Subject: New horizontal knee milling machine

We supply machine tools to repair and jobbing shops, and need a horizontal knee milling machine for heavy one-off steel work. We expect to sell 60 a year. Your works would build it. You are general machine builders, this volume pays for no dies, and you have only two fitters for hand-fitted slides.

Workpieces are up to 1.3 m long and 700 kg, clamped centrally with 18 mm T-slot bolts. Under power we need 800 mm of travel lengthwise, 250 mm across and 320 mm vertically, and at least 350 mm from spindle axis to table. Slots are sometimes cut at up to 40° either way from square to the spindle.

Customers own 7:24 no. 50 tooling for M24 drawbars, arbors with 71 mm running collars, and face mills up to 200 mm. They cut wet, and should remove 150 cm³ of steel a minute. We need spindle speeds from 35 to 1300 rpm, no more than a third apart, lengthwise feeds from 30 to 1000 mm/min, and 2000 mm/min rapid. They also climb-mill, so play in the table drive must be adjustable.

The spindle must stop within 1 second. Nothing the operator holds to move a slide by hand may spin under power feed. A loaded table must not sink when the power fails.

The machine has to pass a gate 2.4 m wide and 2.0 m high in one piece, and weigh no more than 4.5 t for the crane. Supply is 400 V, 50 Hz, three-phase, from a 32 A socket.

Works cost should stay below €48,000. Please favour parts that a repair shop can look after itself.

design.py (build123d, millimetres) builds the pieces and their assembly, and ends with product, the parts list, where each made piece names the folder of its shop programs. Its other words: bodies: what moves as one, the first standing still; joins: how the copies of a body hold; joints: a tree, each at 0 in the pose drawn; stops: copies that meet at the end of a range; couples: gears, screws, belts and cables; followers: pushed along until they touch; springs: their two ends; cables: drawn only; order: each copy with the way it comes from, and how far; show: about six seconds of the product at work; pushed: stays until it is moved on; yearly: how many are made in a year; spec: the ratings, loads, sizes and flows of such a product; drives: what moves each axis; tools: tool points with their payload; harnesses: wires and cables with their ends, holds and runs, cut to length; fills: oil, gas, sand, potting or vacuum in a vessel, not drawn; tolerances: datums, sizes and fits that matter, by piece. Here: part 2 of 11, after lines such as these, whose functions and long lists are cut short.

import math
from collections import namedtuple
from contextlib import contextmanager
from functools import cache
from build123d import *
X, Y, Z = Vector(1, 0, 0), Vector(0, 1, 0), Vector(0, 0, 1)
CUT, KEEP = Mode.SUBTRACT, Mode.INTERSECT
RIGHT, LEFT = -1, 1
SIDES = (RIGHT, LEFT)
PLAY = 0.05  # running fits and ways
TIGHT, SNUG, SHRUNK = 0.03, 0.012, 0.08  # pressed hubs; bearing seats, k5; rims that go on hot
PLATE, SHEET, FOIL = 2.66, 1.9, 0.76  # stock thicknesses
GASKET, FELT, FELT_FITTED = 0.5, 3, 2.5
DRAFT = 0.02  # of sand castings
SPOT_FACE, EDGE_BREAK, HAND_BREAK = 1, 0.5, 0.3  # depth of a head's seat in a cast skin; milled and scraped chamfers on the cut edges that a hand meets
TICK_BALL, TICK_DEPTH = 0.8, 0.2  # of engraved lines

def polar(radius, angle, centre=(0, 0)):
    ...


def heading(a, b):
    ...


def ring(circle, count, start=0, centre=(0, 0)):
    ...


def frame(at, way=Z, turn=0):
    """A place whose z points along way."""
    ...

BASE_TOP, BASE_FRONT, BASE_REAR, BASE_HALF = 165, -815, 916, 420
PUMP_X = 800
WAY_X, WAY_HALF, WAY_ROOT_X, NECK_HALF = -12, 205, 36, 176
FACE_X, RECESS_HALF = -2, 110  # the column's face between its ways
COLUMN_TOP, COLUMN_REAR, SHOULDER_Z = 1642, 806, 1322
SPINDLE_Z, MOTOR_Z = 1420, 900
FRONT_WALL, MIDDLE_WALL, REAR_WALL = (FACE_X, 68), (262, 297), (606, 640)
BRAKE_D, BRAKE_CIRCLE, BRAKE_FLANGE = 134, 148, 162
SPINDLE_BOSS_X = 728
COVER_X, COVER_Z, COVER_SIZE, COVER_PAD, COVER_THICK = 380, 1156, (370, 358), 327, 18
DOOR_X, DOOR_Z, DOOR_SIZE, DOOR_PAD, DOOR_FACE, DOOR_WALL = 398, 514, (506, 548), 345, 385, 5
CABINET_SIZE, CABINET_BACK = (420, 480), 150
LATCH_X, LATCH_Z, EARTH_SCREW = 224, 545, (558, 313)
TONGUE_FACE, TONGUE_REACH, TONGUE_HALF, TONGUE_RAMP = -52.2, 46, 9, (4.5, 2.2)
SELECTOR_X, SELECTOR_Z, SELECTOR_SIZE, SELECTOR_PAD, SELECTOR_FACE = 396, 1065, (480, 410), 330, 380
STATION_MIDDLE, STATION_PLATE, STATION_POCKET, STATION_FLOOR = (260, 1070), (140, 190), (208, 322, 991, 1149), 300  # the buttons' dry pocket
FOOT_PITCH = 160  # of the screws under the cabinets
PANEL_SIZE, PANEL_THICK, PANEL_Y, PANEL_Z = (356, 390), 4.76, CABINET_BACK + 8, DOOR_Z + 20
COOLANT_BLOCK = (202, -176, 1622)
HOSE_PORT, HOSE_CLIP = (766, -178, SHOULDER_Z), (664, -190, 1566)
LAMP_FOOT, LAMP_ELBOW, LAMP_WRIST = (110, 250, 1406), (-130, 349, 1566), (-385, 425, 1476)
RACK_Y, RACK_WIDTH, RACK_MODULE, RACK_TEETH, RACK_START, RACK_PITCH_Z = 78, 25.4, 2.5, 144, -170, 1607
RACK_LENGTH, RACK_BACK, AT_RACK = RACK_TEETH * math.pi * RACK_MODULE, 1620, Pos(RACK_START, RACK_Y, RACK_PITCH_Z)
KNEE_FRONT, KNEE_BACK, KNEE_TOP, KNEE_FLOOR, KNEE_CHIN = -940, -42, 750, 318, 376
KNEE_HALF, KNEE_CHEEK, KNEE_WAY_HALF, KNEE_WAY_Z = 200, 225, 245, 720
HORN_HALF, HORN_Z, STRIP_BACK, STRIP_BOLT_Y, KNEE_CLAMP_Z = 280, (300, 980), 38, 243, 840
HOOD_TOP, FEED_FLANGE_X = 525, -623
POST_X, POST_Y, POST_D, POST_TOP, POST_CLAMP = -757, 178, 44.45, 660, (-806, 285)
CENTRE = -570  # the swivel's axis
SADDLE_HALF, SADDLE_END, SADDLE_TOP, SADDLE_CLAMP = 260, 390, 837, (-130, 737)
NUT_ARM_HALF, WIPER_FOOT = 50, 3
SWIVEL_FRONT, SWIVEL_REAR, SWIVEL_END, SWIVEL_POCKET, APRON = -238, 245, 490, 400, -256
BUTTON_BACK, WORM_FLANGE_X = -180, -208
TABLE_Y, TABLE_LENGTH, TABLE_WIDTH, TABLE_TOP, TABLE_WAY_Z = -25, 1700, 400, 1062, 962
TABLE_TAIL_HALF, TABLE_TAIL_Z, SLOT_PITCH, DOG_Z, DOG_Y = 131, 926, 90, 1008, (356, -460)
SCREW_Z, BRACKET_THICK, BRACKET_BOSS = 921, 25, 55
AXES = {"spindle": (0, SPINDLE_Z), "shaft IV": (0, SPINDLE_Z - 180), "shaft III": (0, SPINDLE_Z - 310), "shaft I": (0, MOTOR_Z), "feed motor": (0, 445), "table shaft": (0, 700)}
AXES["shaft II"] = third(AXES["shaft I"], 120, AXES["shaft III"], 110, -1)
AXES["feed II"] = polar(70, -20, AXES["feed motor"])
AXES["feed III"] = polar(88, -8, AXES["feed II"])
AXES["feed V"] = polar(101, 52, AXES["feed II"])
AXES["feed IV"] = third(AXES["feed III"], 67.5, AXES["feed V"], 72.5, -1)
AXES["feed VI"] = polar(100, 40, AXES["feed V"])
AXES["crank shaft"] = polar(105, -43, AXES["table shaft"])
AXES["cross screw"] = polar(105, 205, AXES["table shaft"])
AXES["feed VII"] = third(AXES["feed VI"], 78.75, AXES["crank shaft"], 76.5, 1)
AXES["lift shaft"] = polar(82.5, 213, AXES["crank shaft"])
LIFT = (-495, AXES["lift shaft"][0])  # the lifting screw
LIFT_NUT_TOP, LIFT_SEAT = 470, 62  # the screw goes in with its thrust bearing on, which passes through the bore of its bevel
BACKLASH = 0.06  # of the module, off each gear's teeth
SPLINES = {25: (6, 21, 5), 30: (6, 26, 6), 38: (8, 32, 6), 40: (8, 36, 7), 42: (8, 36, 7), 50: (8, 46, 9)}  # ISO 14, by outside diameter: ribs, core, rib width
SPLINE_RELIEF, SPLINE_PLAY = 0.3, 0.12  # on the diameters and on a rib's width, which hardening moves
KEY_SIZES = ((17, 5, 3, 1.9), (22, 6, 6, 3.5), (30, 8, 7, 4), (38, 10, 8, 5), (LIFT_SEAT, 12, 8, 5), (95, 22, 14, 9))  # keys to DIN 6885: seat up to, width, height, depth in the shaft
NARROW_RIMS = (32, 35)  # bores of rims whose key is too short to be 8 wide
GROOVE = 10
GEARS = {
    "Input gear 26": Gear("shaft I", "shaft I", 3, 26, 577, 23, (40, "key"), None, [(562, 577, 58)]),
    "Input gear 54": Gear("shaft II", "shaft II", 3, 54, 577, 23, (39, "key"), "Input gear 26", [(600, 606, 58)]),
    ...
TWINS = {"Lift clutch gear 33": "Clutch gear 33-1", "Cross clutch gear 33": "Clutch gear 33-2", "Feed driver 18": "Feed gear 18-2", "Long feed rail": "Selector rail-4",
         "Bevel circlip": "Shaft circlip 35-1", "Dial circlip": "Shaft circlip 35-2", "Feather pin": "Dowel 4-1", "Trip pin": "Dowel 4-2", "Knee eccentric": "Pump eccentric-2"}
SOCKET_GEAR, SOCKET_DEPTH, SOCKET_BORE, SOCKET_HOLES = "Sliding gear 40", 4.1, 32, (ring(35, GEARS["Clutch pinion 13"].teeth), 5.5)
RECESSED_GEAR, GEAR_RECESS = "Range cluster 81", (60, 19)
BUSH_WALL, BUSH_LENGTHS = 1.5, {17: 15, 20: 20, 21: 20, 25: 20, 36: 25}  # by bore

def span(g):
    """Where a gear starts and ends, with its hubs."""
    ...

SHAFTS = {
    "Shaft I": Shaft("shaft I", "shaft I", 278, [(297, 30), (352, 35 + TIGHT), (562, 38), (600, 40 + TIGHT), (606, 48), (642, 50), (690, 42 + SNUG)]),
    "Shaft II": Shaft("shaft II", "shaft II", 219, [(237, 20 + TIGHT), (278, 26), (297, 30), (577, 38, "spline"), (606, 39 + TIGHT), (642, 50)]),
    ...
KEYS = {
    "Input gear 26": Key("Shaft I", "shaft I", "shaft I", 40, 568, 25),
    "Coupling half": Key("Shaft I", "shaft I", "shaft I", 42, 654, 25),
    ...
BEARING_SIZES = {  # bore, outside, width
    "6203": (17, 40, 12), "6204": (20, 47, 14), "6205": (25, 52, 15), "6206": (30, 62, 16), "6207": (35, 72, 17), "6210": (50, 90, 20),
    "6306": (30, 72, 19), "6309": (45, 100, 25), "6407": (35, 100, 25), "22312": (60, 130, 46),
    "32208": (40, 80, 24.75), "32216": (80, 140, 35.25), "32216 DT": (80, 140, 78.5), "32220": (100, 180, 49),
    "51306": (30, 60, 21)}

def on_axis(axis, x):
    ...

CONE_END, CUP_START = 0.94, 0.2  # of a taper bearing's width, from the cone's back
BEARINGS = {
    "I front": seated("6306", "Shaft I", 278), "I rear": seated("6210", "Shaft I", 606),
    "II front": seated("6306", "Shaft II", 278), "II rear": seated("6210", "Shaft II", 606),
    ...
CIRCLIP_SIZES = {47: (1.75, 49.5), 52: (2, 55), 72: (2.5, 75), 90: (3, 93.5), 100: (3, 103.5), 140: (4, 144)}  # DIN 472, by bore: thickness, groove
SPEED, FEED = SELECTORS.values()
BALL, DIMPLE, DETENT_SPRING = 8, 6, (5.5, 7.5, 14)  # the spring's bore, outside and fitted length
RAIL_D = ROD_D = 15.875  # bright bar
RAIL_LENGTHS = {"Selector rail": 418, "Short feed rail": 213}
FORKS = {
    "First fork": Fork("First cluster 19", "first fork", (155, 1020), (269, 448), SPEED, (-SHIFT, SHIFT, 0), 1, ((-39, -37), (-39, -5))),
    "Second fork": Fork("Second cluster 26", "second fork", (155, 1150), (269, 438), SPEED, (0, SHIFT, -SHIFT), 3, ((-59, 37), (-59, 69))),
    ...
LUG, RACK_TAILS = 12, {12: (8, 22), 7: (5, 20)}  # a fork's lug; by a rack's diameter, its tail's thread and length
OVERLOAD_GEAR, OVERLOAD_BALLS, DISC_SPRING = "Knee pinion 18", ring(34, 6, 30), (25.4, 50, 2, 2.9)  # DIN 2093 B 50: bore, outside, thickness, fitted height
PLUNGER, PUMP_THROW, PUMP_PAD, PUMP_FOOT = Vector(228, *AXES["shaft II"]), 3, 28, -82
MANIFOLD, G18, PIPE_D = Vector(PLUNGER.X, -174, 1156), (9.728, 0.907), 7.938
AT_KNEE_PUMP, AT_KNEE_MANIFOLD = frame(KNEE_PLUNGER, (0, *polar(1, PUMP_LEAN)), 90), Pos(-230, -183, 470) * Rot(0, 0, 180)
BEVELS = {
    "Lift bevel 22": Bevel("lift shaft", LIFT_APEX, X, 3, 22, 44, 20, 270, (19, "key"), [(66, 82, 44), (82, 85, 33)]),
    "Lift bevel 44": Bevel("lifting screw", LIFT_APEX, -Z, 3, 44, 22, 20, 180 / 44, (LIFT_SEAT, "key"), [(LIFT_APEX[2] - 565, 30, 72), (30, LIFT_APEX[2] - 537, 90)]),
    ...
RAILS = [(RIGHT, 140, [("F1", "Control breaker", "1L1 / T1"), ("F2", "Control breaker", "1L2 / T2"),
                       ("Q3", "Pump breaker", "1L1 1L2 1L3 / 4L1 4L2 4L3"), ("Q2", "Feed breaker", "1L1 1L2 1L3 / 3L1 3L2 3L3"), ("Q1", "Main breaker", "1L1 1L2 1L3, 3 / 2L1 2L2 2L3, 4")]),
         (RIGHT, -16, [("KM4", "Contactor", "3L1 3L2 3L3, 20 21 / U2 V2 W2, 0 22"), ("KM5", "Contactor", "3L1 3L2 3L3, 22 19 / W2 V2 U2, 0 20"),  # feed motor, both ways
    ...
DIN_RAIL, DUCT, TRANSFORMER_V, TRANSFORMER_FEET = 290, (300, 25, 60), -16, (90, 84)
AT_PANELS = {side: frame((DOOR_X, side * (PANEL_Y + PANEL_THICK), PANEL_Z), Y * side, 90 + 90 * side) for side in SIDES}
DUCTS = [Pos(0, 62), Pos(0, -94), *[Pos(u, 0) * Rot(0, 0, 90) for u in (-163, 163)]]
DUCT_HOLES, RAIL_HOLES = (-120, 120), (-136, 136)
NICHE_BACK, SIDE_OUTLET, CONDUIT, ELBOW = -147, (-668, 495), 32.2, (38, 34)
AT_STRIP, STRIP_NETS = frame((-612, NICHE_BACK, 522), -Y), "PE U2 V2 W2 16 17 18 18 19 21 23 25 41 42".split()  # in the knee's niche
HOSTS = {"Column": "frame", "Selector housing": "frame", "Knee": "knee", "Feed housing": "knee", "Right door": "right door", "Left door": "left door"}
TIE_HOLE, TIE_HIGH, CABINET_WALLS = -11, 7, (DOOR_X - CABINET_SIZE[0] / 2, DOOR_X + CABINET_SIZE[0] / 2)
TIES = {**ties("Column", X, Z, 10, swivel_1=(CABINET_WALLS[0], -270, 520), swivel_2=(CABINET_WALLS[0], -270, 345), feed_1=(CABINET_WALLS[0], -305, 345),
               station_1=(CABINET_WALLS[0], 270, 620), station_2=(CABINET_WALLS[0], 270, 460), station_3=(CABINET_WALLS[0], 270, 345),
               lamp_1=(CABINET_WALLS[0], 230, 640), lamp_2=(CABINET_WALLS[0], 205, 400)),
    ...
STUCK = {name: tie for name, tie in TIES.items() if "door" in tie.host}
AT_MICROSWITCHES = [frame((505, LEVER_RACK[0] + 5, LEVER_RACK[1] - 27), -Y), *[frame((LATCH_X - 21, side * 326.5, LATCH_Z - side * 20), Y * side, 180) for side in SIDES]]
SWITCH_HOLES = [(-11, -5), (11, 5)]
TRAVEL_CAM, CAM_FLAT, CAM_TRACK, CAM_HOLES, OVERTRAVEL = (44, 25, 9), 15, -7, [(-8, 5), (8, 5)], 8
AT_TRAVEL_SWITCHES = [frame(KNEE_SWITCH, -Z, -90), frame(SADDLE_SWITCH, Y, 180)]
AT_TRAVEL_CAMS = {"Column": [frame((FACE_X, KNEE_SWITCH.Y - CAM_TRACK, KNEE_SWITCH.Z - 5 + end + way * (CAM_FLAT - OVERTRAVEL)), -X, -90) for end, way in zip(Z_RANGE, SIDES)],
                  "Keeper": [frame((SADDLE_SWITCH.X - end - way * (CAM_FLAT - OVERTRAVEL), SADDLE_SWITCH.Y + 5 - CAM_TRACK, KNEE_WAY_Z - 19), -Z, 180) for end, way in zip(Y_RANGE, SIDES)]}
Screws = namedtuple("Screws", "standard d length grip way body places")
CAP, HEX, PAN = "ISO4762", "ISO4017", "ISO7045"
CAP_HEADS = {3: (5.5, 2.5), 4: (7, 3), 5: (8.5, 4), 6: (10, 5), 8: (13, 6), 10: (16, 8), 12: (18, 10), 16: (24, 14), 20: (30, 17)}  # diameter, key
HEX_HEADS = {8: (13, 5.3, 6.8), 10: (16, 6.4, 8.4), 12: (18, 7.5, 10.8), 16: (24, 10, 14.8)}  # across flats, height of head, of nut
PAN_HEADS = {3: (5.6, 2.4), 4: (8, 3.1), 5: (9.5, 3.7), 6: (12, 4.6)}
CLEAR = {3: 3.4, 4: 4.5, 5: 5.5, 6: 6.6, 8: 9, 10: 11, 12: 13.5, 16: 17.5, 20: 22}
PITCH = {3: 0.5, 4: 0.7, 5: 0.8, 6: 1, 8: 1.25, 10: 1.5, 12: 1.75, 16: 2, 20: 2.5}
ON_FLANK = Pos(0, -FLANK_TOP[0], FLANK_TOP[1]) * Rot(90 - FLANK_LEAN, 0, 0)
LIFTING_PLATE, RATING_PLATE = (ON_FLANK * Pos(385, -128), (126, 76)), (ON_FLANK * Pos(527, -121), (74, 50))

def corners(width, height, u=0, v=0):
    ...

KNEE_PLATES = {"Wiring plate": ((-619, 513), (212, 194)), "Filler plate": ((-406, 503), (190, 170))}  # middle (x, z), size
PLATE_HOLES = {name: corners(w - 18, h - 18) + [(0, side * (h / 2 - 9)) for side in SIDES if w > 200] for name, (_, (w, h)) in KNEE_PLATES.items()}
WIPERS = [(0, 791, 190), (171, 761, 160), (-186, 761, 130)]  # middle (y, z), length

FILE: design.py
UPRIGHT_WIPER = (-106, 776.5, 51)  # at the rear, over the gib's end
APRON_PLATES = {"Switch plate": ((SWIVEL_FRONT, 0, 893), (256, 106)), "Button plate": ((APRON, -352, 888), (184, 84)), "Chart plate": ((SWIVEL_FRONT, 174, 876), (58, 62))}
END_Y, DOG_END = TABLE_LENGTH / 2, 785
PANEL_HOLES = corners(PANEL_SIZE[0] - 30, PANEL_SIZE[1] - 30, DOOR_X, PANEL_Z)

SCREWS = {
    "Column screw": Screws(CAP, 20, 110, 80, -Z, "frame", [(DOOR_X + x, side * 265, BASE_TOP + 80) for side in SIDES for x in (-FOOT_PITCH, 0, FOOT_PITCH)]),
    "Toe screw": Screws(HEX, 16, 70, 30, -Z, "frame", [(-48, side * 150, BASE_TOP + 30) for side in SIDES]),
    "Tray screw": Screws(PAN, 5, 16, PLATE, -Z, "frame", [(x, side * y, BASE_TOP + PLATE) for side in SIDES for x, y in ((-795, 95), (-620, 320), (-320, 345), (-20, 345))]),
    "Pump screw": Screws(CAP, 6, 25, 10, -Z, "frame", [(*p, BASE_TOP + 10) for p in ring(115, 4, 45, (PUMP_X, 0))]),
    "Spindle cap screw": Screws(CAP, 8, 25, 11, X, "frame", [(FACE_X - 11, *p) for p in ring(198, 4, 45, AXES["spindle"])]),
    "Rear cap screw": Screws(CAP, 6, 16, 6, -X, "frame", [(SPINDLE_BOSS_X + 6, *p) for p in ring(103, 3, 90, AXES["spindle"])]),
    "Drive key screw": Screws(CAP, 10, 30, 13, X, "spindle", [(-88.5, side * 49.5, SPINDLE_Z) for side in SIDES]),
    "Brake screw": Screws(CAP, 6, 25, 8, -X, "frame", [(MIDDLE_WALL[1] + 8, *p) for p in ring(BRAKE_CIRCLE, 3, 0, AXES["shaft I"])]),
    "Motor bolt": Screws(HEX, 16, 40, 15, -X, "frame", [(COLUMN_REAR + 15, *p) for p in ring(300, 4, 45, AXES["shaft I"])]),
    "Cowl screw": Screws(CAP, 6, 16, 6 - SPOT_FACE, -X, "frame", [(COLUMN_REAR + 6 - SPOT_FACE, y, z) for y, z in [*[(side * y, z) for side in SIDES for y, z in ((268, 293), (239, 858))], (0, 1348)]]),
    "Cover screw": Screws(CAP, 10, 30, 8, Y, "frame", [(x, -COVER_PAD - 8, z) for x, z in [*corners(310, 302, COVER_X, COVER_Z), (COVER_X, COVER_Z - 151)]]),
    "Selector screw": Screws(CAP, 10, 30, 12, -Y, "frame", [(SELECTOR_X + side * 227, SELECTOR_PAD + 12, SELECTOR_Z + z) for side in SIDES for z in (-165, 0, 165)]),
    "Rack block screw": Screws(CAP, 10, 30, 9, -Y, "frame", [(SPEED.pinion, SELECTOR_FACE - 11, SPEED.centre[1] + z) for z in (-35, 35)]),
    "Plunger pump screw": Screws(CAP, 8, 25, 10, -Y, "frame", [(PLUNGER.X + x, PUMP_PAD + 10, PLUNGER.Z + PUMP_FOOT) for x in (-25, 25)]),
    "Manifold screw": Screws(CAP, 6, 25, 13, Y, "frame", [MANIFOLD + Vector(x, 1, -13) for x in (44, 60)]),
    **{f"{name} switch screw": Screws(CAP, 3, 16, 10, -at.z_axis.direction, "frame", [(at * Pos(*p, 10)).position for p in SWITCH_HOLES]) for name, at in zip(("Jog", "Right", "Left"), AT_MICROSWITCHES)},
    **{f"{name} rail screw": Screws(PAN, 4, 8, 1, -Y * side, "frame", [(AT_PANELS[side] * Pos(u, v, 1)).position for cabinet, v, _ in RAILS if cabinet == side for u in RAIL_HOLES]) for name, side in (("Right", RIGHT), ("Left", LEFT))},
    **{f"{name} duct screw": Screws(PAN, 4, 8, 2, -Y * side, "frame", [(AT_PANELS[side] * at * Pos(u, 0, 2)).position for at in DUCTS for u in DUCT_HOLES]) for name, side in (("Right", RIGHT), ("Left", LEFT))},
    "Transformer screw": Screws(PAN, 4, 8, 2, -Y, "frame", [(AT_PANELS[LEFT] * Pos(*p, 2)).position for p in corners(*TRANSFORMER_FEET, 0, TRANSFORMER_V)]),
    "Plate screw": Screws(PAN, 4, 8, FOIL, -ON_FLANK.z_axis.direction, "frame", [(at * Pos(*p, FOIL)).position for at, (w, h) in (LIFTING_PLATE, RATING_PLATE) for p in corners(w - 9, h - 9)]),
    "Right panel screw": Screws(PAN, 5, 16, PANEL_THICK, Y, "frame", [(x, -PANEL_Y - PANEL_THICK, z) for x, z in PANEL_HOLES]),
    "Left panel screw": Screws(PAN, 5, 16, PANEL_THICK, -Y, "frame", [(x, PANEL_Y + PANEL_THICK, z) for x, z in PANEL_HOLES]),
    **{f"{name} tongue screw": Screws(PAN, 4, 8, PLATE, Y * side, name.lower() + " latch", [(LATCH_X, side * (DOOR_FACE + TONGUE_FACE - PLATE), LATCH_Z)]) for name, side in (("Right", RIGHT), ("Left", LEFT))},
    **{f"{name} door earth screw": Screws(PAN, 5, 16, 0, -Y * side, name.lower() + " door", [(EARTH_SCREW[0], side * DOOR_FACE, EARTH_SCREW[1])]) for name, side in (("Right", RIGHT), ("Left", LEFT))},
    **{f"{name} earth screw": Screws(PAN, 5, 16, 0, way, body, [at]) for name, way, body, at in (
        ("Right", Y, "frame", (580, -CABINET_BACK, 305)), ("Left", -Y, "frame", (580, CABINET_BACK, 305)), ("Knee", Y, "knee", (-615, NICHE_BACK, 438)), ("Swivel", X, "swivel", (CENTRE + BUTTON_BACK, -397, 866)))},
    "Block screw": Screws(CAP, 6, 25, 13, Y, "frame", [(COOLANT_BLOCK[0], COOLANT_BLOCK[1] + 3, COOLANT_BLOCK[2] + side * 13) for side in SIDES]),
    "Clip screw": Screws(PAN, 5, 16, 2, Y, "frame", [(HOSE_CLIP[0] + 12, HOSE_CLIP[1] + 10, HOSE_CLIP[2] + 16)]),
    "Lamp screw": Screws(CAP, 6, 16, 5, -Y, "frame", [(LAMP_FOOT[0] + x, 215, LAMP_FOOT[2] - 22) for x in (-16, 16)]),
    "Switch box screw": Screws(CAP, 3, 16, 8, -Y, "frame", [(118, 238, z) for z in (1040, 1085)]),
    "Rack screw": Screws(CAP, 6, 16, 4, Z, "overarm", [(RACK_START + math.pi * RACK_MODULE * (8 + 43 * k), RACK_Y - 2, RACK_BACK - 4) for k in range(4)]),
    **{f"{name} cam screw": Screws(CAP, 6, 16, 3, -places[0].z_axis.direction, body, [(at * Pos(*p, 3)).position for at in places for p in CAM_HOLES])
       for (name, places), body in zip(AT_TRAVEL_CAMS.items(), ("frame", "saddle"))},
    **{f"{name} switch screw": Screws(CAP, 3, 16, 10, -at.z_axis.direction, "knee", [(at * Pos(*p, 10)).position for p in SWITCH_HOLES]) for name, at in zip(("Knee", "Saddle"), AT_TRAVEL_SWITCHES)},
    "Knee pump screw": Screws(CAP, 8, 25, 10, X, "knee", [(AT_KNEE_PUMP * Pos(x, PUMP_PAD + 10 - PLUNGER.Y, PUMP_FOOT)).position for x in (-25, 25)]),
    "Knee manifold screw": Screws(CAP, 6, 25, 13, -Y, "knee", [(AT_KNEE_MANIFOLD * Pos(x, 1, -13)).position for x in (44, 60)]),
    "Terminal strip screw": Screws(CAP, 3, 16, 8, Y, "knee", [(AT_STRIP * Pos(0, v, 8)).position for v in (-40, 40)]),
    **{f"{name} tie screw": Screws(PAN, 4, 8, 3, -tie.place.z_axis.direction, HOSTS[tie.host], [(tie.place * Pos(TIE_HOLE, 0, 3)).position]) for name, tie in TIES.items() if name not in STUCK},
    "Pedestal screw": Screws(CAP, 12, 35, 18, -Z, "frame", [(*p, BASE_TOP + 18) for p in ring(140, 4, 45, LIFT)]),
    "Post foot screw": Screws(CAP, 12, 35, 14, -Z, "frame", [(POST_X, side * POST_Y + y, BASE_TOP + 14) for side in SIDES for y in (-48, 48)]),
    **{f"{name} strip bolt": Screws(HEX, 16, 70, STRIP_BACK - WAY_X, -X, "knee", [(STRIP_BACK, side * STRIP_BOLT_Y, z) for z in (955, 904, 690, 480, 330)]) for name, side in (("Right", RIGHT), ("Left", LEFT))},
    "Knee wiper screw": Screws(PAN, 5, 16, 8, -Z, "knee", [(-26, side * y, HORN_Z[1] + 8) for side in SIDES for y in (172, 198)]),
    "Hood screw": Screws(CAP, 6, 25, 16, X, "knee", [(KNEE_FRONT + 6, *p) for p in corners(372, 128, 0, 449)]),
    "Hood plate screw": Screws(PAN, 4, 8, FOIL, X, "knee", [(KNEE_FRONT - 3 - FOIL, *p) for p in corners(91, 149, 0, 425)]),
    "Feed motor bolt": Screws(CAP, 12, 35, 13, X, "knee", [(FEED_FLANGE_X - 13, *p) for p in ring(215, 4, 45, AXES["feed motor"])]),
    "Feed housing screw": Screws(CAP, 10, 30, 14, -Y, "knee", [(x, KNEE_CHEEK + 14, z) for x, heights in ((-616, (350, 628)), (-122, (345, 480, 628))) for z in heights]),
    "Lever housing screw": Screws(CAP, 8, 25, 12, -Y, "knee", [(x, KNEE_HALF + 12, z) for x in (-929, -792) for z in (545, 645)]),
    **{f"{name} screw": Screws(CAP, 6, 16, PLATE + GASKET, Y, "knee", [(x + u, -KNEE_CHEEK - PLATE - GASKET, z + v) for u, v in PLATE_HOLES[name]]) for name, ((x, z), _) in KNEE_PLATES.items()},
    "Cross flange screw": Screws(CAP, 8, 25, 9, X, "knee", [(KNEE_FRONT - 9, *p) for p in ring(124, 4, 70, AXES["cross screw"])[1:]]),
    "Crank flange screw": Screws(CAP, 6, 25, 13, X, "knee", [(KNEE_FRONT - 13, *p) for p in ring(80, 3, 75, AXES["crank shaft"])]),
    "Shaft cover screw": Screws(CAP, 8, 25, 3, X, "knee", [(KNEE_FRONT + 9, *p) for p in ring(100, 3, 30, AXES["table shaft"])]),
    "Cross screw end screw": Screws(CAP, 8, 25, 5, X, "cross screw", [on_axis("cross screw", -1069)]),
    "Post clamp screw": Screws(CAP, 10, 30, 15, Z, "knee", [(POST_X + x, side * (POST_Y + y), KNEE_CHIN - 15) for side in SIDES for x, y in ((-36, 33), (50, 33), (50, -30))]),
    "Lift nut screw": Screws(CAP, 8, 25, 6, -Z, "frame", [(*p, LIFT_NUT_TOP - 9) for p in ring(84, 4, 0, LIFT)]),
    "Cross nut screw": Screws(CAP, 6, 25, 8, X, "saddle", [(CENTRE - NUT_ARM_HALF - 8, *p) for p in ring(55, 3, 90, AXES["cross screw"])]),
    "Nut bracket screw": Screws(CAP, 12, 35, 19, Z, "saddle", [(CENTRE + x, -345, KNEE_WAY_Z - 19) for x in (-58, 15, 88)]),
    **{f"{name} keeper screw": Screws(CAP, 12, 35, 19, Z, "saddle", [(CENTRE + x, side * 290, KNEE_WAY_Z - 19) for x in places])
       for name, side, places in (("Left", LEFT, (-225, -75, 75, 225)), ("Front", RIGHT, (-225, -165)), ("Rear", RIGHT, (170, 230)))},
    **{f"{name} wiper screw": Screws(PAN, 5, 16, FELT_FITTED + WIPER_FOOT, -X * way, "saddle", [(CENTRE + way * (SADDLE_HALF + FELT_FITTED + WIPER_FOOT), y + side * 0.3 * long, z + 3) for y, z, long in WIPERS for side in SIDES]) for name, way in (("Front", -1), ("Rear", 1))},
    "Upright wiper screw": Screws(PAN, 5, 16, FELT_FITTED + PLATE, -X, "saddle", [(CENTRE + SADDLE_HALF + FELT_FITTED + PLATE, y - 3, z + 0.3 * long) for y, z, long in [UPRIGHT_WIPER]]),
    **{f"{name} screw": Screws(PAN, 4, 8, SHEET, X, "swivel", [(CENTRE + x - SHEET, *p) for p in corners(w - 14, h - 14, y, z) + [(y, z + h / 2 - 7)] * (w > 200)]) for name, ((x, y, z), (w, h)) in APRON_PLATES.items()},
    "Table nut screw": Screws(CAP, 6, 25, 10, Y, "swivel", [(x, 70, z) for x, z in ring(70, 3, 90, (CENTRE, SCREW_Z))]),
    "Station screw": Screws(PAN, 4, 8, SHEET, -Y, "frame", [(x, SELECTOR_FACE + SHEET, z) for x, z in corners(STATION_PLATE[0] - 16, STATION_PLATE[1] - 16, *STATION_MIDDLE)]),
    "Worm flange screw": Screws(PAN, 5, 16, 6, X, "swivel", [(CENTRE + WORM_FLANGE_X - 6, *p) for p in ring(44, 3, 90, APRON_PLATES["Chart plate"][0][1:])]),
    **{f"{name} bracket screw": Screws(CAP, 10, 30, 14, -Y * side, "table", [(CENTRE + way * x, TABLE_Y + side * (END_Y + 14), z) for way in SIDES for x, z in ((155, 1040), (155, 990), (52, 1044))]) for name, side in (("Right", RIGHT), ("Left", LEFT))},
    **{f"{name} screw": Screws(CAP, 6, 16, 5, -Y * side, "table", [(x, TABLE_Y + side * (END_Y + BRACKET_BOSS + 5), z) for x, z in ring(88, 3, 90, (CENTRE, SCREW_Z))]) for name, side in (("Dome", RIGHT), ("Nose", LEFT))},
    "Table wheel screw": Screws(CAP, 8, 25, 5, -Y, "table screw", [(CENTRE, TABLE_Y + 1097, SCREW_Z)]),
    "Dog screw": Screws(CAP, 8, 25, 5, X, "table", [(CENTRE - TABLE_WIDTH / 2 - 5, y, DOG_Z) for y in DOG_Y]),
    "Slot stop screw": Screws(CAP, 8, 25, 0, X, "table", [(CENTRE - TABLE_WIDTH / 2 + 23, TABLE_Y + side * DOG_END, DOG_Z) for side in SIDES]),
}
SCREW_NAMES = {s[:3]: "{} M{}x{}".format({CAP: "Cap screw", HEX: "Hexagon bolt", PAN: "Pan screw"}[s.standard], s.d, s.length) for s in SCREWS.values()}


# ================================================================ features
PLANES = {"x": (Plane.YZ, X), "y": (Plane.XZ, Y), "z": (Plane.XY, Z)}


gathered = []


@contextmanager
def together(mode=Mode.ADD):
    """The features inside are added, or cut, in one operation."""
    gathered.append([])
    yield
    add(gathered.pop(), mode=mode)


def feature(solids, mode):
    if gathered:
        gathered[-1].extend(solids)
    else:
        add(solids, mode=mode)


def outline(points):
    """A face with these corners: (u, v), or (u, v, radius) for a rounded one."""
    spots, edges, ends = [Vector(*p[:2]) for p in points], [], []
    for k, (p, spot) in enumerate(zip(points, spots)):
        if len(p) < 3 or not p[2]:
            ends.append((spot, spot))
            continue
        back, on = (spots[k - 1] - spot).normalized(), (spots[(k + 1) % len(spots)] - spot).normalized()
        half = math.acos(back.dot(on)) / 2
        reach = p[2] / math.tan(half)
        ends.append((spot + back * reach, spot + (back + on).normalized() * (p[2] / math.sin(half) - p[2]), spot + on * reach))
    for this, after in zip(ends, ends[1:] + ends[:1]):
        if len(this) == 3:
            edges.append(Edge.make_three_point_arc(*this))
        if (after[0] - this[-1]).length > 1e-5:
            edges.append(Edge.make_line(this[-1], after[0]))
    return Face(Wire(edges))


def oblong(u0, u1, v0, v1, radius=0):
    return [(u0, v0, radius), (u1, v0, radius), (u1, v1, radius), (u0, v1, radius)]


def panel(size, radius, u=0, v=0, grow=0):
    return oblong(u - size[0] / 2 - grow, u + size[0] / 2 + grow, v - size[1] / 2 - grow, v + size[1] / 2 + grow, radius + grow)


def both(half):
    """An outline that is the same on both sides of u = 0."""
    return [*half, *[(-p[0], *p[1:]) for p in reversed(half)]]


def across(half):
    """An outline that is the same on both sides of v = 0."""
    return [*half, *[(p[0], -p[1], *p[2:]) for p in reversed(half)]]


def sided(side, points):
    return [(side * p[0], *p[1:]) for p in points]


def section(axis, at, points):
    """An outline square to the axis: (y, z) for "x", (x, z) for "y", (x, y) for "z"."""
    plane, way = PLANES[axis]
    return Pos(way * at) * (plane * outline(points))


def prism(axis, points, start, end, mode=Mode.ADD):
    feature(extrude(section(axis, min(start, end), points), abs(end - start), dir=PLANES[axis][1], mode=Mode.PRIVATE).solids(), mode)


def skin(axis, rows, mode=Mode.ADD, ruled=False):
    """A loft through rows of (place on the axis, outline)."""
    feature(loft([section(axis, at, points) for at, points in rows], ruled=ruled, mode=Mode.PRIVATE).solids(), mode)


def block(x0, x1, y0, y1, z0, z1, mode=Mode.ADD):
    prism("z", oblong(x0, x1, y0, y1), z0, z1, mode)


def rounds(axis, centres, d, start, end, mode=Mode.ADD):
    """Round bosses, or holes, along an axis."""
    plane, way = PLANES[axis]
    rods([plane.from_local_coords(c) + way * min(start, end) for c in centres], way, d, abs(end - start), mode)


def disc(d, start, end, mode=Mode.ADD):
    rounds("z", [(0, 0)], d, start, end, mode)


def rods(starts, way, d, length, mode=Mode.ADD):
    feature([Solid.make_cylinder(d / 2, length, Plane(frame(p, way))) for p in starts], mode)


def turned(profile, place=Location(), mode=Mode.ADD):
    """An outline of (radius, z) revolved about the place's z."""
    feature(revolve(place * (Plane.XZ * outline(profile)), Axis.Z.located(place), mode=Mode.PRIVATE).solids(), mode)


def steps(start, sizes, bore=0):
    """The profile of a stepped round: sizes are (end, diameter)."""
    profile = [(bore / 2, start)]
    for end, d in sizes:
        profile += [(d / 2, start), (d / 2, end)] if d / 2 != profile[-1][0] else [(d / 2, end)]
        start = end
    return [*profile, (bore / 2, start)]


def chamfered(profile, size=1.0):
    """A profile with its square outer corners broken; short steps get a smaller chamfer."""
    spots, points = [Vector(*p[:2]) for p in profile], []
    sense = sum(a.cross(b).Z for a, b in zip(spots, spots[1:] + spots[:1]))
    for k, (p, spot) in enumerate(zip(profile, spots)):
        back, on = spots[k - 1] - spot, spots[(k + 1) % len(spots)] - spot
        reach = min(size, math.floor(4 * min(back.length, on.length) + 0.01) / 10)
        if len(p) == 2 and p[0] and reach >= 0.2 and abs(back.dot(on)) < 1e-6 and on.cross(back).Z * sense > 0:
            points += [tuple(spot + way.normalized() * reach)[:2] for way in (back, on)]
        else:
            points.append(p)
    return points


def led_in(profile, size=1.0):
    """A profile with a chamfer on the end that goes in first, its lower one."""
    first, (r, z), *rest = profile
    return [first, (r - size, z), (r, z + size), *rest]


def dimples(centres):
    """Countersinks of 90 degrees for balls, in a face at z = 0 that looks down."""
    add([Pos(c) * Solid.make_cone(DIMPLE / 2, 0, DIMPLE / 2) for c in centres], mode=CUT)


def hexagon(flats, start, end, mode=Mode.ADD):
    prism("z", ring(flats / math.cos(math.radians(30)), 6), start, end, mode)


def bent(points, d, radius):
    """Round bar bent along the points."""
    with BuildLine(mode=Mode.PRIVATE) as path:
        FilletPolyline(*points, radius=radius)
    start = Plane(points[0], z_dir=Vector(points[1]) - Vector(points[0]))
    sweep(Face(Wire.make_circle(d / 2, start)), path.wire())


def screw_axes(name, place):
    """Where a set of screws bears and points, as the piece at that place has them."""
    back = place.inverse()
    return [(back * Pos(p)).position for p in SCREWS[name].places], (back * Pos(SCREWS[name].way)).position - back.position


def clear_holes(name, place=Location(), sunk=0):
    """Clearance holes for a set of screws; sunk: how far the counterbore runs back from the head's seat."""
    s, (seats, way) = SCREWS[name], screw_axes(name, place)
    rods(seats, way, CLEAR[s.d], s.grip, CUT)
    if sunk:
        rods(seats, -way, CAP_HEADS[s.d][0] + 2, sunk, CUT)


def tapped_holes(*names, place=Location()):
    for name in names:
        s, (seats, way) = SCREWS[name], screw_axes(name, place)
        rods([p + way * s.grip for p in seats], way, s.d, s.length - s.grip + 3 * PITCH[s.d], CUT)


def key_size(d, rim=False):
    """Width, height and depth of the key for a seat; rims on thin sleeves take a light one."""
    return ((6, 6, 2.5) if d in NARROW_RIMS else (8, 5, 2.5)) if rim else next(size[1:] for size in KEY_SIZES if d <= size[0])


def keyseat(d, start, length, rim=False):
    width, _, depth = key_size(d, rim)
    prism("x", oblong(-width / 2, width / 2, start, start + length, width / 2), d / 2 - depth, d / 2 + 1, CUT)


def keyseats(seat, origin):
    for key in KEYS.values():
        if key.seat == seat:
            keyseat(key.d, key.start - origin, key.length, seat in GEARS)


def spline_face(d, play=0.0, beyond=0.0):
    """A straight-sided spline's section. A shaft's has play; hub and shaft centre on the flanks, and both have their grooves cut deeper."""
    count, core, width = SPLINES[d]
    tip, root, half, edges = (d + SPLINE_RELIEF * (not play)) / 2 - play + beyond, (core - SPLINE_RELIEF * bool(play)) / 2, width / 2 - play, []
    at_tip, at_root = (math.degrees(math.asin(half / r)) for r in (tip, root))
    for a in (360 * k / count for k in range(count)):
        edges += [Edge.make_line(polar(root, a - at_root), polar(tip, a - at_tip)),
                  Edge.make_three_point_arc(polar(tip, a - at_tip), polar(tip, a), polar(tip, a + at_tip)),
                  Edge.make_line(polar(tip, a + at_tip), polar(root, a + at_root)),
                  Edge.make_three_point_arc(polar(root, a + at_root), polar(root, a + 180 / count), polar(root, a + 360 / count - at_root))]
    return Face(Wire(edges))


def hub_bore(d, kind, start, end):
    if kind == "spline":
        extrude(Pos(0, 0, start) * spline_face(d), end - start, dir=Z, mode=CUT)
        return
    disc(d, start, end, CUT)
    if kind == "pin":
        rounds("y", [(0, end - 7)], 4, -2 * d, 2 * d, CUT)
    elif kind != "free":
        width, height, depth = key_size(d, kind == "rim")
        block(0, d / 2 + height - depth + 0.3, -width / 2, width / 2, start, end, CUT)


def flank(module, teeth, shift=0, backlash=BACKLASH, beyond=0):
    """One side of a 20 degree involute tooth from the middle of the round root to the tip, as (radius, degrees off the tooth's middle)."""
    pitch = module * teeth / 2
    base, tip, root = pitch * math.cos(math.radians(20)), pitch + module * (1 + shift + beyond), pitch - module * (1.25 - shift)
    involute = lambda r: math.tan(math.acos(base / r)) - math.acos(base / r)
    thick = math.pi / 2 + 2 * shift * math.tan(math.radians(20)) - backlash
    foot = root + 0.17 * module
    low = base if base > foot + 0.1 * module else foot
    points = [(r, math.degrees(thick / teeth + involute(pitch) - involute(max(r, base)))) for r in (low, low + 0.47 * (tip - low), tip)]
    return [(root - 0.02 * module, 180 / teeth), (foot, points[0][1] + math.degrees((0.02 if low == foot else 0.065) * module / foot)), *points[low == foot:]]


def toothed(side, teeth):
    """A wheel's outline from one flank."""
    (root, half), *side = side
    edges = []
    for a in (360 * k / teeth for k in range(teeth)):
        rise, fall = [polar(r, a - off) for r, off in side], [polar(r, a + off) for r, off in side]
        edges += [Edge.make_line(*rise[:2])] if len(side) > 3 else []
        edges += [Edge.make_three_point_arc(*rise[-3:]), Edge.make_line(rise[-1], fall[-1]), Edge.make_three_point_arc(*fall[:-4:-1])]
        edges += [Edge.make_line(*fall[1::-1])] if len(side) > 3 else []
        edges.append(Edge.make_three_point_arc(fall[0], polar(root, a + half), polar(side[0][0], a + 2 * half - side[0][1])))
    return Wire(edges)


def tooth_gaps(module, teeth, width, turn=0, shift=0):
    """Cuts the teeth of a turned blank from z = 0; the first tooth stands at the angle turn."""
    gaps = Face(Wire.make_circle(module * (teeth / 2 + 3)), [toothed(flank(module, teeth, shift, beyond=0.1), teeth)])
    extrude(Pos(0, 0, -0.2) * Rot(0, 0, turn) * gaps, width + 0.4, dir=Z, mode=CUT)


def rack_gaps(d, module, middles):
    """Cuts teeth in a round bar, on its side towards x."""
    half = lambda depth: module * (math.pi / 4 + BACKLASH / 2 + (1 - depth) * math.tan(math.radians(20)))
    with together(CUT):
        for z in middles:
            prism("y", [(d / 2 - depth * module, z + way * half(depth)) for way, depth in ((-1, -0.1), (-1, 2.25), (1, 2.25), (1, -0.1))], -d, d)


def pitched(module, through, start, end):
    """The middles of a rack's gaps between two places; one lies at through."""
    pitch = math.pi * module
    return [through + k * pitch for k in range(math.ceil((start - through) / pitch), math.floor((end - through) / pitch) + 1)]


def jaws(face, way, d, bore, count, turn=0):
    """Clutch jaws that stand 6 high on a face."""
    half = 90 / count - 2
    add([Solid.revolve(Rot(0, 0, turn + 360 * k / count - half) * section("y", 0, oblong(bore / 2 + 1, d / 2, face, face + 6 * way)), 2 * half, Axis.Z) for k in range(count)])


def tick_lines(radius, edge, way, angles):
    """Engraved lines on a drum, from its edge, as (middle, start, end); on a scale, every fifth is longer."""
    return [(polar(radius + TICK_BALL / 2 - TICK_DEPTH, a), edge, edge + way * (7 if len(angles) > 20 and k % 5 == 0 else 4)) for k, a in enumerate(angles)]


def ticks(*scale):
    with together(CUT):
        for middle, start, end in tick_lines(*scale):
            rounds("z", [middle], TICK_BALL, start, end)


def break_edges(edges):
    """Chamfers square edges, given as rows of (axis, their places in its section, start, end)."""
    with together(CUT):
        for axis, places, start, end in edges:
            for place in places:
                prism(axis, ring(2 * EDGE_BREAK, 4, 0, place), start, end)


def flat_faces(part, way, at):
    """Those that look along way, at that place on its axis."""
    return [face for face in part.faces() if face.is_planar and face.normal_at().dot(way) > 0.9999 and abs(face.center().dot(way) - at * sum(way)) < 0.01]


def break_rims(part, *levels):
    """Where a machined face runs out into the cast skin, its edge is scraped off by hand. levels: (way, at)."""
    chamfer([edge for level in levels for face in flat_faces(part, *level) for edge in face.outer_wire().edges()], HAND_BREAK)


# ================================================================ standard parts
@cache
def make_screw(standard, d, length):
    with BuildPart() as screw:
        turned([(0, -length), (d / 2 - 0.6, -length), (d / 2, 0.6 - length), (d / 2, 0), (0, 0)])
        if standard == CAP:
            head, key = CAP_HEADS[d]
            turned([(0, 0), (head / 2, 0), (head / 2, 0.9 * d), (head / 2 - 0.1 * d, d), (0, d)])
            hexagon(key, 0.45 * d, d, CUT)
        elif standard == HEX:
            hexagon(HEX_HEADS[d][0], 0, HEX_HEADS[d][1])
        else:
            head, high = PAN_HEADS[d]
            turned([(0, 0), (head / 2, 0), (head / 2, 0.45 * high), (0.3 * head, high), (0, high)])
            for u, v in ((0.22, 0.05), (0.05, 0.22)):
                block(-u * head, u * head, -v * head, v * head, 0.4 * high, high, CUT)
    return screw.part


@cache
def make_nut(d):
    with BuildPart() as nut:
        hexagon(HEX_HEADS[d][0], 0, HEX_HEADS[d][2])
        disc(d, 0, HEX_HEADS[d][2], CUT)
    return nut.part


@cache
def make_sleeve(bore, outside, length):
    """A washer, bush, pin or threaded rod."""
    with BuildPart() as sleeve:
        turned(steps(0, [(length, outside)], bore))
    return sleeve.part


@cache
def make_stud(d, length, socket=0):
    """A threaded rod, or with a socket a set screw."""
    with BuildPart() as stud:
        turned([(0, -length), (0.4 * d, -length), (d / 2, 0.1 * d - length), (d / 2, -0.05 * d), (0.45 * d, 0), (0, 0)])
        if socket:
            hexagon(socket, -0.6 * d, 0, CUT)
    return stud.part


@cache
def make_dowel(d, length):
    with BuildPart() as dowel:
        disc(d, 0, length)
        chamfer(dowel.edges().filter_by(GeomType.CIRCLE), 0.1 * d)
    return dowel.part


@cache
def make_spring_pin(d, length):
    """ISO 8752, about its middle."""
    with BuildPart() as pin:
        turned(chamfered(steps(-length / 2, [(length / 2, d)], 0.6 * d), 0.3))
        block(0, d, -0.3, 0.3, -length, length, CUT)
    return pin.part


@cache
def make_shoulder_screw(d, length, thread, tail):
    """ISO 7379; its shoulder stands on z = 0."""
    with BuildPart() as screw:
        turned(chamfered(steps(-tail, [(0, thread), (length, d), (length + 0.7 * d, 1.7 * d)]), 0.3))
        hexagon(d / 2, length + 0.2 * d, length + d, CUT)
    return screw.part


@cache
def make_stop_nut(d):
    """ISO 7040."""
    flats, body, high = {5: (8, 4.7, 6.2), 8: (13, 6.8, 9.2)}[d]
    with BuildPart() as nut:
        hexagon(flats, 0, body)
        turned([(0, body), (0.47 * flats, body), (0.4 * flats, high), (0, high)])
        disc(d, 0, high, CUT)
    return nut.part


def make_ball():
    with BuildPart() as ball:
        Sphere(BALL / 2)
    return ball.part


def make_disc_spring():
    """About its middle; the inner rim is the lower."""
    bore, outside, thick, high = DISC_SPRING
    with BuildPart() as spring:
        turned([(bore / 2, -high / 2), (outside / 2, high / 2 - thick), (outside / 2, high / 2), (bore / 2, thick - high / 2)])
    return spring.part


def make_lip_seal(shaft_d, outside, width):
    """DIN 3760 A; its back is z = 0, and its lip looks to the oil."""
    r, rim = shaft_d / 2 - 0.2, outside / 2 + 0.1
    with BuildPart() as seal:
        turned([(r + 1.5, 0), (rim, 0), (rim, width), (rim - 2, width), (rim - 2, 2), (r + 3.5, 2), (r + 3.5, width - 1), (r + 1, width - 1), (r, width - 2.5), (r + 1.5, 2)])
    return seal.part


def make_end_cap(d):
    """A rubber-coated cap for a bearing's bore."""
    with BuildPart() as cap:
        turned([(0, 8), (d / 2 - 2, 8), (d / 2 - 2, 0), (d / 2 - 0.5, 0), (d / 2 + 0.1, 1.5), (d / 2 + 0.1, 10), (0, 10)])
    return cap.part


def make_microswitch():
    """It lies on z = 0, and its plunger points along y."""
    with BuildPart() as case:
        prism("z", panel((28, 16), 2), 0, 10)
        rounds("z", SWITCH_HOLES, 3.1, 0, 10, CUT)
        rounds("y", [(0, 5)], 5.1, 0, 8, CUT)
    return case.part


def make_switch_plunger():
    with BuildPart() as plunger:
        turned([(0, 3), (2.5, 3), (2.5, 12, 2.4), (0, 12)], frame((0, 0, 5), Y))
    return plunger.part


@cache
def make_key(width, height, length):
    with BuildPart() as key:
        prism("x", oblong(-width / 2, width / 2, 0, length, width / 2), 0, height)
    return key.part


@cache
def make_circlip(bore):
    thick, groove = CIRCLIP_SIZES[bore]
    with BuildPart() as clip:
        turned(steps(0, [(thick, groove)], 0.87 * bore))
        block(0, bore, -0.08 * bore, 0.08 * bore, 0, thick, CUT)
    return clip.part


def make_shaft_circlip(groove, thick):
    with BuildPart() as clip:
        turned(steps(0, [(thick, groove + 7)], groove))
        block(0, groove, -2, 2, 0, thick, CUT)
    return clip.part

@cache
def make_bearing_ring(code, inner):
    """One ring with its share of the rolling parts. A taper bearing has its inner ring's back, a thrust bearing its shaft washer, at z = 0."""
    bore, outside, width = BEARING_SIZES[code]
    r, deep = bore / 2, (outside - bore) / 2
    if code.startswith("51"):
        profile = oblong(r, r + deep - 0.5, 0, 0.68 * width) if inner else oblong(r + 1, r + deep, 0.68 * width + 0.02, width)
    elif code.startswith("3"):
        race = lambda z, gap=0: (r + deep * (0.85 - 0.25 * z / width) + gap, z)
        profile = [(r, 0), (r + 0.5 * deep, 0), race(0.14 * width), race(0.86 * width), (r + 0.3 * deep, CONE_END * width), (r, CONE_END * width)] if inner else [race(CUP_START * width, PLAY), (r + deep, CUP_START * width), (r + deep, width), race(width, PLAY)]
    else:
        profile = oblong(r, r + 0.32 * deep, 0, width) if inner else oblong(r + 0.32 * deep + PLAY, r + deep, 0, width)
    with BuildPart() as part:
        turned(profile)
    return part.part


@cache
def make_ball_knob(d, thread):
    """DIN 319 C."""
    with BuildPart() as knob:
        with Locations((0, 0, 0.42 * d)):
            Sphere(d / 2)
        disc(d, -d, 0, CUT)
        disc(thread, 0, d / 2, CUT)
    return knob.part


@cache
def make_plug(d):
    """DIN 908."""
    with BuildPart() as plug:
        turned(steps(-12, [(0, d), (4, d + 6)]))
        hexagon(d / 2, -4, 4, CUT)
    return plug.part


@cache
def make_sight_glass(d):
    with BuildPart() as glass:
        disc(d, -10, 0)
        hexagon(d + 7, 0, 6)
        disc(d + 5, 6, 9)
        disc(d - 7, -10, 9, CUT)
        disc(d - 3, 4, 9, CUT)
    return glass.part


def make_button_barrel(collar=29.5):
    """A 22 mm push button's fixed part, with its contact block."""
    with BuildPart() as barrel:
        turned([(0, -20), (11, -20), (11, 0), (collar / 2, 0), (collar / 2, 3), (14.5, 9), (13.5, 11), (11.4, 11), (11.4, 3), (0, 3)])
        block(-5, 5, -9.5, 9.5, -50, -20)
    return barrel.part


def make_button_cap():
    with BuildPart() as cap:
        turned([(0, 3), (11.25, 3), (11.25, 12.5, 1.5), (0, 12.5)])
    return cap.part


def make_mushroom():
    with BuildPart() as head:
        turned([(0, 3), (11.25, 3), (11.25, 18), (20, 20), (20, 32, 4), (0, 35)])
    return head.part


def make_cam_switch():
    """Rotary cam switch with a front plate of 48, held in one hole by its ring nut."""
    with BuildPart() as switch:
        prism("z", panel((48, 48), 3), 0, 5)
        turned(steps(-50, [(-14, 36), (0, 40)]))
        disc(8, -10, 5, CUT)
    return switch.part


def make_cam_switch_knob():
    with BuildPart() as knob:
        turned(steps(-10, [(5.2, 7.9), (13, 32)]))
        skin("z", [(13, oblong(-6, 6, -27, 16, 5)), (28, oblong(-4, 4, -25, 14, 3.5))])
    return knob.part


def make_elbow(d, thread, stand, leg, socket=0):
    """A hose or conduit elbow: it screws in along -z, and its leg points to -y."""
    with BuildPart() as elbow:
        turned(steps(-12, [(0, thread), (stand, d)]))
        with Locations((0, 0, stand)):
            Sphere(d / 2 + 1)
        rounds("y", [(0, stand)], d - 1, -leg, 0)
        rounds("y", [(0, stand)], d + 3, -leg, 10 - leg)
        disc(thread - 8, -12, stand + thread / 2 - 5, CUT)
        rounds("y", [(0, stand)], thread - 11, -leg, 0, CUT)
        if socket:
            rounds("y", [(0, stand)], socket, -leg, 8 - leg, CUT)
    return elbow.part


# ================================================================ gears, shafts, forks
def gear_blank(name):
    """The turned profile of a gear with its hubs."""
    g = GEARS[name]
    tip, edge = g.module * (g.teeth / 2 + 1 + g.shift), 0.4 * g.module
    sizes = []
    for start, end, d in sorted([*g.hubs, (g.start, g.start + g.width, 2 * tip)]):
        if g.groove and start < g.groove[0] < end:
            sizes += [(g.groove[0] - g.start, d), (g.groove[0] + GROOVE - g.start, g.groove[1])]
        sizes.append((end - g.start, d))
    bore, kind = g.bore
    profile = steps(span(g)[0] - g.start, sizes, SPLINES[bore][1] if kind == "spline" else bore + 2 * BUSH_WALL * (kind == "free"))
    if name == SOCKET_GEAR:
        r, end = profile.pop()
        profile += [(SOCKET_BORE / 2, end), (SOCKET_BORE / 2, end - SOCKET_DEPTH), (r, end - SOCKET_DEPTH)]
    if name == RECESSED_GEAR:
        profile[:1] = [(profile[0][0], GEAR_RECESS[1]), (GEAR_RECESS[0] / 2, GEAR_RECESS[1]), (GEAR_RECESS[0] / 2, 0)]
    k = profile.index((tip, 0))
    profile[k:k + 2] = [(tip - edge, 0), (tip, edge), (tip, g.width - edge), (tip - edge, g.width)]
    return chamfered(profile, 0.5)


@cache
def make_gear(name):
    """A spur gear with its hubs; the teeth start at z = 0, and the keyway points along x."""
    g = GEARS[name]
    with BuildPart() as gear:
        turned(gear_blank(name))
        if g.jaws:
            jaws(g.jaws[0] - g.start, *g.jaws[1:])
        if g.bore[1] != "free":
            hub_bore(*g.bore, *[x - g.start for x in span(g)])
        if name == OVERLOAD_GEAR:
            dimples(OVERLOAD_BALLS)
        if name == SOCKET_GEAR:
            rounds("z", *SOCKET_HOLES, span(g)[1] - g.start - SOCKET_DEPTH, span(g)[1] - g.start, CUT)
        keyseats(name, g.start)
        tooth_gaps(g.module, g.teeth, g.width, phase(name), g.shift)
    return gear.part


@cache
def make_gear_bush(bore):
    """Its chamfered end goes in first."""
    r, length = bore / 2 + BUSH_WALL + TIGHT / 2, BUSH_LENGTHS[bore]
    with BuildPart() as bush:
        turned([(bore / 2, 0), (r, 0), (r, length - 1.5), (r - 0.4, length), (bore / 2, length)])
    return bush.part


def phase(name):
    """The angle of a gear's first tooth at which it meshes with its mate."""
    g = GEARS[name]
    if not g.mate:
        return phase(TWINS[name][:-2]) if name in TWINS else 0
    line = heading(AXES[GEARS[g.mate].axis], AXES[g.axis])
    return (line + 180 - (180 - (line - phase(g.mate)) * GEARS[g.mate].teeth) / g.teeth) % (360 / g.teeth)


def bevel_heel(b, height, scale=1):
    """(radius, z) of a point that lies so far above the pitch cone at the teeth's large end."""
    cone = math.atan2(b.teeth, b.mate)
    return (scale * (b.module * b.teeth / 2 + height * math.cos(cone)), scale * (b.module * b.mate / 2 - height * math.sin(cone)))


def bevel_rim(b):
    """The turned profile of the toothed part."""
    small, tip, root = 1 - 2 * b.face / (b.module * math.hypot(b.teeth, b.mate)), 1.1 * b.module, -1.5 * b.module
    toe = bevel_heel(b, root, small) if b.teeth < 2 * b.mate else (1, bevel_heel(b, tip, small)[1])  # a crown wheel has a flat face
    return [(0, toe[1]), toe, bevel_heel(b, tip, small), bevel_heel(b, tip), bevel_heel(b, root), (0, bevel_heel(b, root)[1])]


def bevel_blank(name, bore):
    b = BEVELS[name]
    with BuildPart() as blank:
        turned(bevel_rim(b))
        turned(steps(b.hubs[0][0], [hub[1:] for hub in b.hubs]))
        disc(bore, 0, b.hubs[-1][1], CUT)
    return blank.part


def make_bevel(name):
    b = BEVELS[name]
    rim, virtual = bevel_rim(b), b.teeth * math.hypot(b.teeth, b.mate) / b.mate
    side = [(radius / z, off * virtual / b.teeth) for r, off in flank(b.module, virtual, 0, BACKLASH) for radius, z in [bevel_heel(b, r - b.module * virtual / 2)]]
    with BuildPart() as gear:
        turned(rim)
        loft([Pos(0, 0, z) * Rot(0, 0, b.turn) * Face(toothed([(r * z, off) for r, off in side], b.teeth)) for z in (rim[2][1] - 1, rim[4][1] + 1)], ruled=True, mode=KEEP)
        turned(steps(b.hubs[0][0], [hub[1:] for hub in b.hubs]))
        if b.jaws:
            jaws(*b.jaws)
        hub_bore(*b.bore, 0, b.hubs[-1][1])
    return gear.part


def clutch_blank(kind):
    half = (GROOVE if kind == "free" else 12.6) / 2
    return steps(-28, [(-17 - half, 62), (half - 17, 50), (0, 62)])


def make_jaw_clutch(bore, kind, count):
    """A sliding sleeve with a groove for its fork; its jaws stand on z = 0."""
    with BuildPart() as sleeve:
        turned(clutch_blank(kind))
        jaws(0, 1, 59, 41, count, 180 / count)
        hub_bore(bore, kind, -28, 0)
        if kind == "free":  # a feather that runs in the table screw's keyway
            block(-21, -15.2, -3.95, 3.95, -28, 0)
    return sleeve.part


def shaft_steps(name):
    """A shaft's steps from its own start: (start, end, turned diameter, size, kind)."""
    s, low, found = SHAFTS[name], 0, []
    seats = [BEARING_SIZES[b.code][0] for b in BEARINGS.values() if b.shaft == name]
    for end, d, *kind in s.steps:
        kind = kind[0] if kind else "round"
        found.append((low, end - s.start, {"round": d + SNUG * (d in seats), "spline": d - PLAY, "hexagon": d + 2}[kind], d, kind))
        low = end - s.start
    return found


def shaft_blank(name):
    """The turned profile; where a spline ends at a shoulder, a neck lets the cutter run out."""
    found, sizes = shaft_steps(name), []
    for k, (start, end, d, size, kind) in enumerate(found):
        core = SPLINES[size][1] if kind == "spline" else math.inf
        before, after = (found[n][2] if 0 <= n < len(found) else 0 for n in (k - 1, k + 1))
        neck = (end - 4, end) if after > core else (end, end + 2)
        sizes += [(start + 4, core - 0.5)] * (before > core - 0.5) + (list(zip(neck, (d, core - 0.5))) if after > core - 0.5 else [(end, d)])
    return chamfered(steps(0, sizes))


def make_shaft(name):
    """A stepped shaft from z = 0, with its splines and keyseats."""
    s = SHAFTS[name]
    with BuildPart() as shaft:
        turned(shaft_blank(name))
        for start, end, d, size, kind in shaft_steps(name):
            if kind != "round":
                left = spline_face(size, SPLINE_PLAY / 2, 0.5) if kind == "spline" else outline(ring((size - PLAY) / math.cos(math.radians(30)), 6))
                extrude(Pos(0, 0, start) * (Face(Wire.make_circle(d)) - left), end - start, dir=Z, mode=CUT)
        keyseats(name, s.start)
        tapped_holes(*[n for n in SCREWS if n == name + " end screw"], place=along(s.axis, s.start))
    return shaft.part


def along(axis, x):
    return frame(on_axis(axis, x), X)


def fork_place(name):
    f = FORKS[name]
    return frame((f.boss[0], *f.rail), X, heading(f.rail, AXES[GEARS[f.shifts].axis]))


def rack_shoulder(f):
    """Where a fork's lug lies against its rack."""
    return SPEED.block[0] - 1 - max(f.stands) if f.selector is SPEED else f.boss[0]


def fork_sizes(name):
    """Reach, root of the groove, where the shoe starts, length of the boss, and the lug for the rack: (x, y, start, hole)."""
    f = FORKS[name]
    g, length = GEARS[f.shifts], f.boss[1] - f.boss[0]
    eye = (fork_place(name).inverse() * rack_place(name, 0)).position
    return math.dist(f.rail, AXES[g.axis]), g.groove[1] / 2, g.groove[0] - f.boss[0] + 0.1, length, (eye.X, eye.Y, rack_shoulder(f) - f.boss[0] - LUG * (f.selector is SPEED), CLEAR[RACK_TAILS[f.selector.rack][0]])


def make_fork(name):
    return make_shifter(*fork_sizes(name))


def lug_outline(x, y):
    """Round the eye, and from there to the fork's parting plane."""
    side = math.copysign(1, y)
    top = y + 10 * side
    if abs(x) > 2 * abs(y):
        return [(x - 12, 0), (x - 11, top, 7), (x + 9, top, 8), (0, 12 * side), (0, -12 * side), (x - 11, -10 * side, 7)]
    return [(min(x - 13, -9), 0), (x - 9, top, 7), (x + 8, top, 7), (max(x + 13, -5), 0), (0, -12 * side)]


def web(points, start, end, level):
    """A plate across the parting plane y = 0, with draft on both faces; it reaches from start to end at y = level."""
    lean = lambda y: (abs(y) - level) * DRAFT
    with BuildPart() as plate:
        prism("z", points, start - 5, end + 5)
        prism("x", [*[(y, start + lean(y)) for y in (-90, 0, 90)], *[(y, end - lean(y)) for y in (90, 0, -90)]], -300, 300, KEEP)
    return plate.part


def shifter_casting(reach, root, low, length=40, lug=None, bore=16, stock=2.3):
    """A bronze fork, parted at y = 0: a boss for its rail, an arm, a shoe for the groove, and a lug for its rack."""
    heel, tip, half = reach - root, reach - 0.65 * root, 0.9 * root
    arm = across([(0 if low > 0 else 70, 11), (heel - 22, 11), (heel - 1, half - 4)])
    with BuildPart() as fork:
        disc(bore + 12, -5, length + 5)
        add(web(panel((60, 60), 0), -stock, length + stock, 0), mode=KEEP)
        add(web(arm, low + 0.5, low + GROOVE - 0.7, 0))
        add(web([(heel - 9, 0), (heel - 4, half, 6), (tip, half + 2), (tip + 1, 0), (tip, -half - 2), (heel - 4, -half, 6)], low - stock, low + GROOVE - 0.2 + stock, 0))
        if low < 0:  # cranked, to reach past the selector's wall
            add([web(oblong(0, 74, -11, 11), 4.5, 17.5, 0), web([(63.7, 0), (64, 12), (80, 12), (80.3, 0), (80, -12), (64, -12)], low, 18, 0)])
        if lug:
            x, y, start, _ = lug
            add(web(lug_outline(x, y), start, start + LUG, abs(y) + 12))
    return fork.part


def make_shifter(reach, root, low, length=40, lug=None, bore=16):
    with BuildPart() as fork:
        add(shifter_casting(reach, root, low, length, lug, bore))
        with together(CUT):
            for face, end, way in ((low, 0, -1), (low + GROOVE - 0.2, length, 1)):
                block(reach - root - 10, reach, -root - 5, root + 5, face, face + 3 * way)
                disc(bore + 14, end, end + 3 * way)
            if lug:
                x, y, start, hole = lug
                turned(steps(start - 3, [(start, 16), (start + LUG, hole), (start + LUG + 3, 16)]), Pos(x, y))
            disc(bore, 0, length)
            rounds("z", [(reach, 0)], 2 * root + 1, low, low + GROOVE)
    return fork.part


def make_rail(name):
    with BuildPart() as rail:
        disc(RAIL_D, 0, RAIL_LENGTHS[name])
        chamfer(rail.edges().filter_by(GeomType.CIRCLE), 1)
    return rail.part


# ================================================================ selectors
def stroke(f):
    return max(f.stands) - min(f.stands)


def advance(f, stand, counter):
    """How far a fork's rack, or its counter rack, stands beyond the disc's face."""
    own = f.selector.way * stand - min(f.selector.way * s for s in f.stands)
    return stroke(f) - own if counter else own
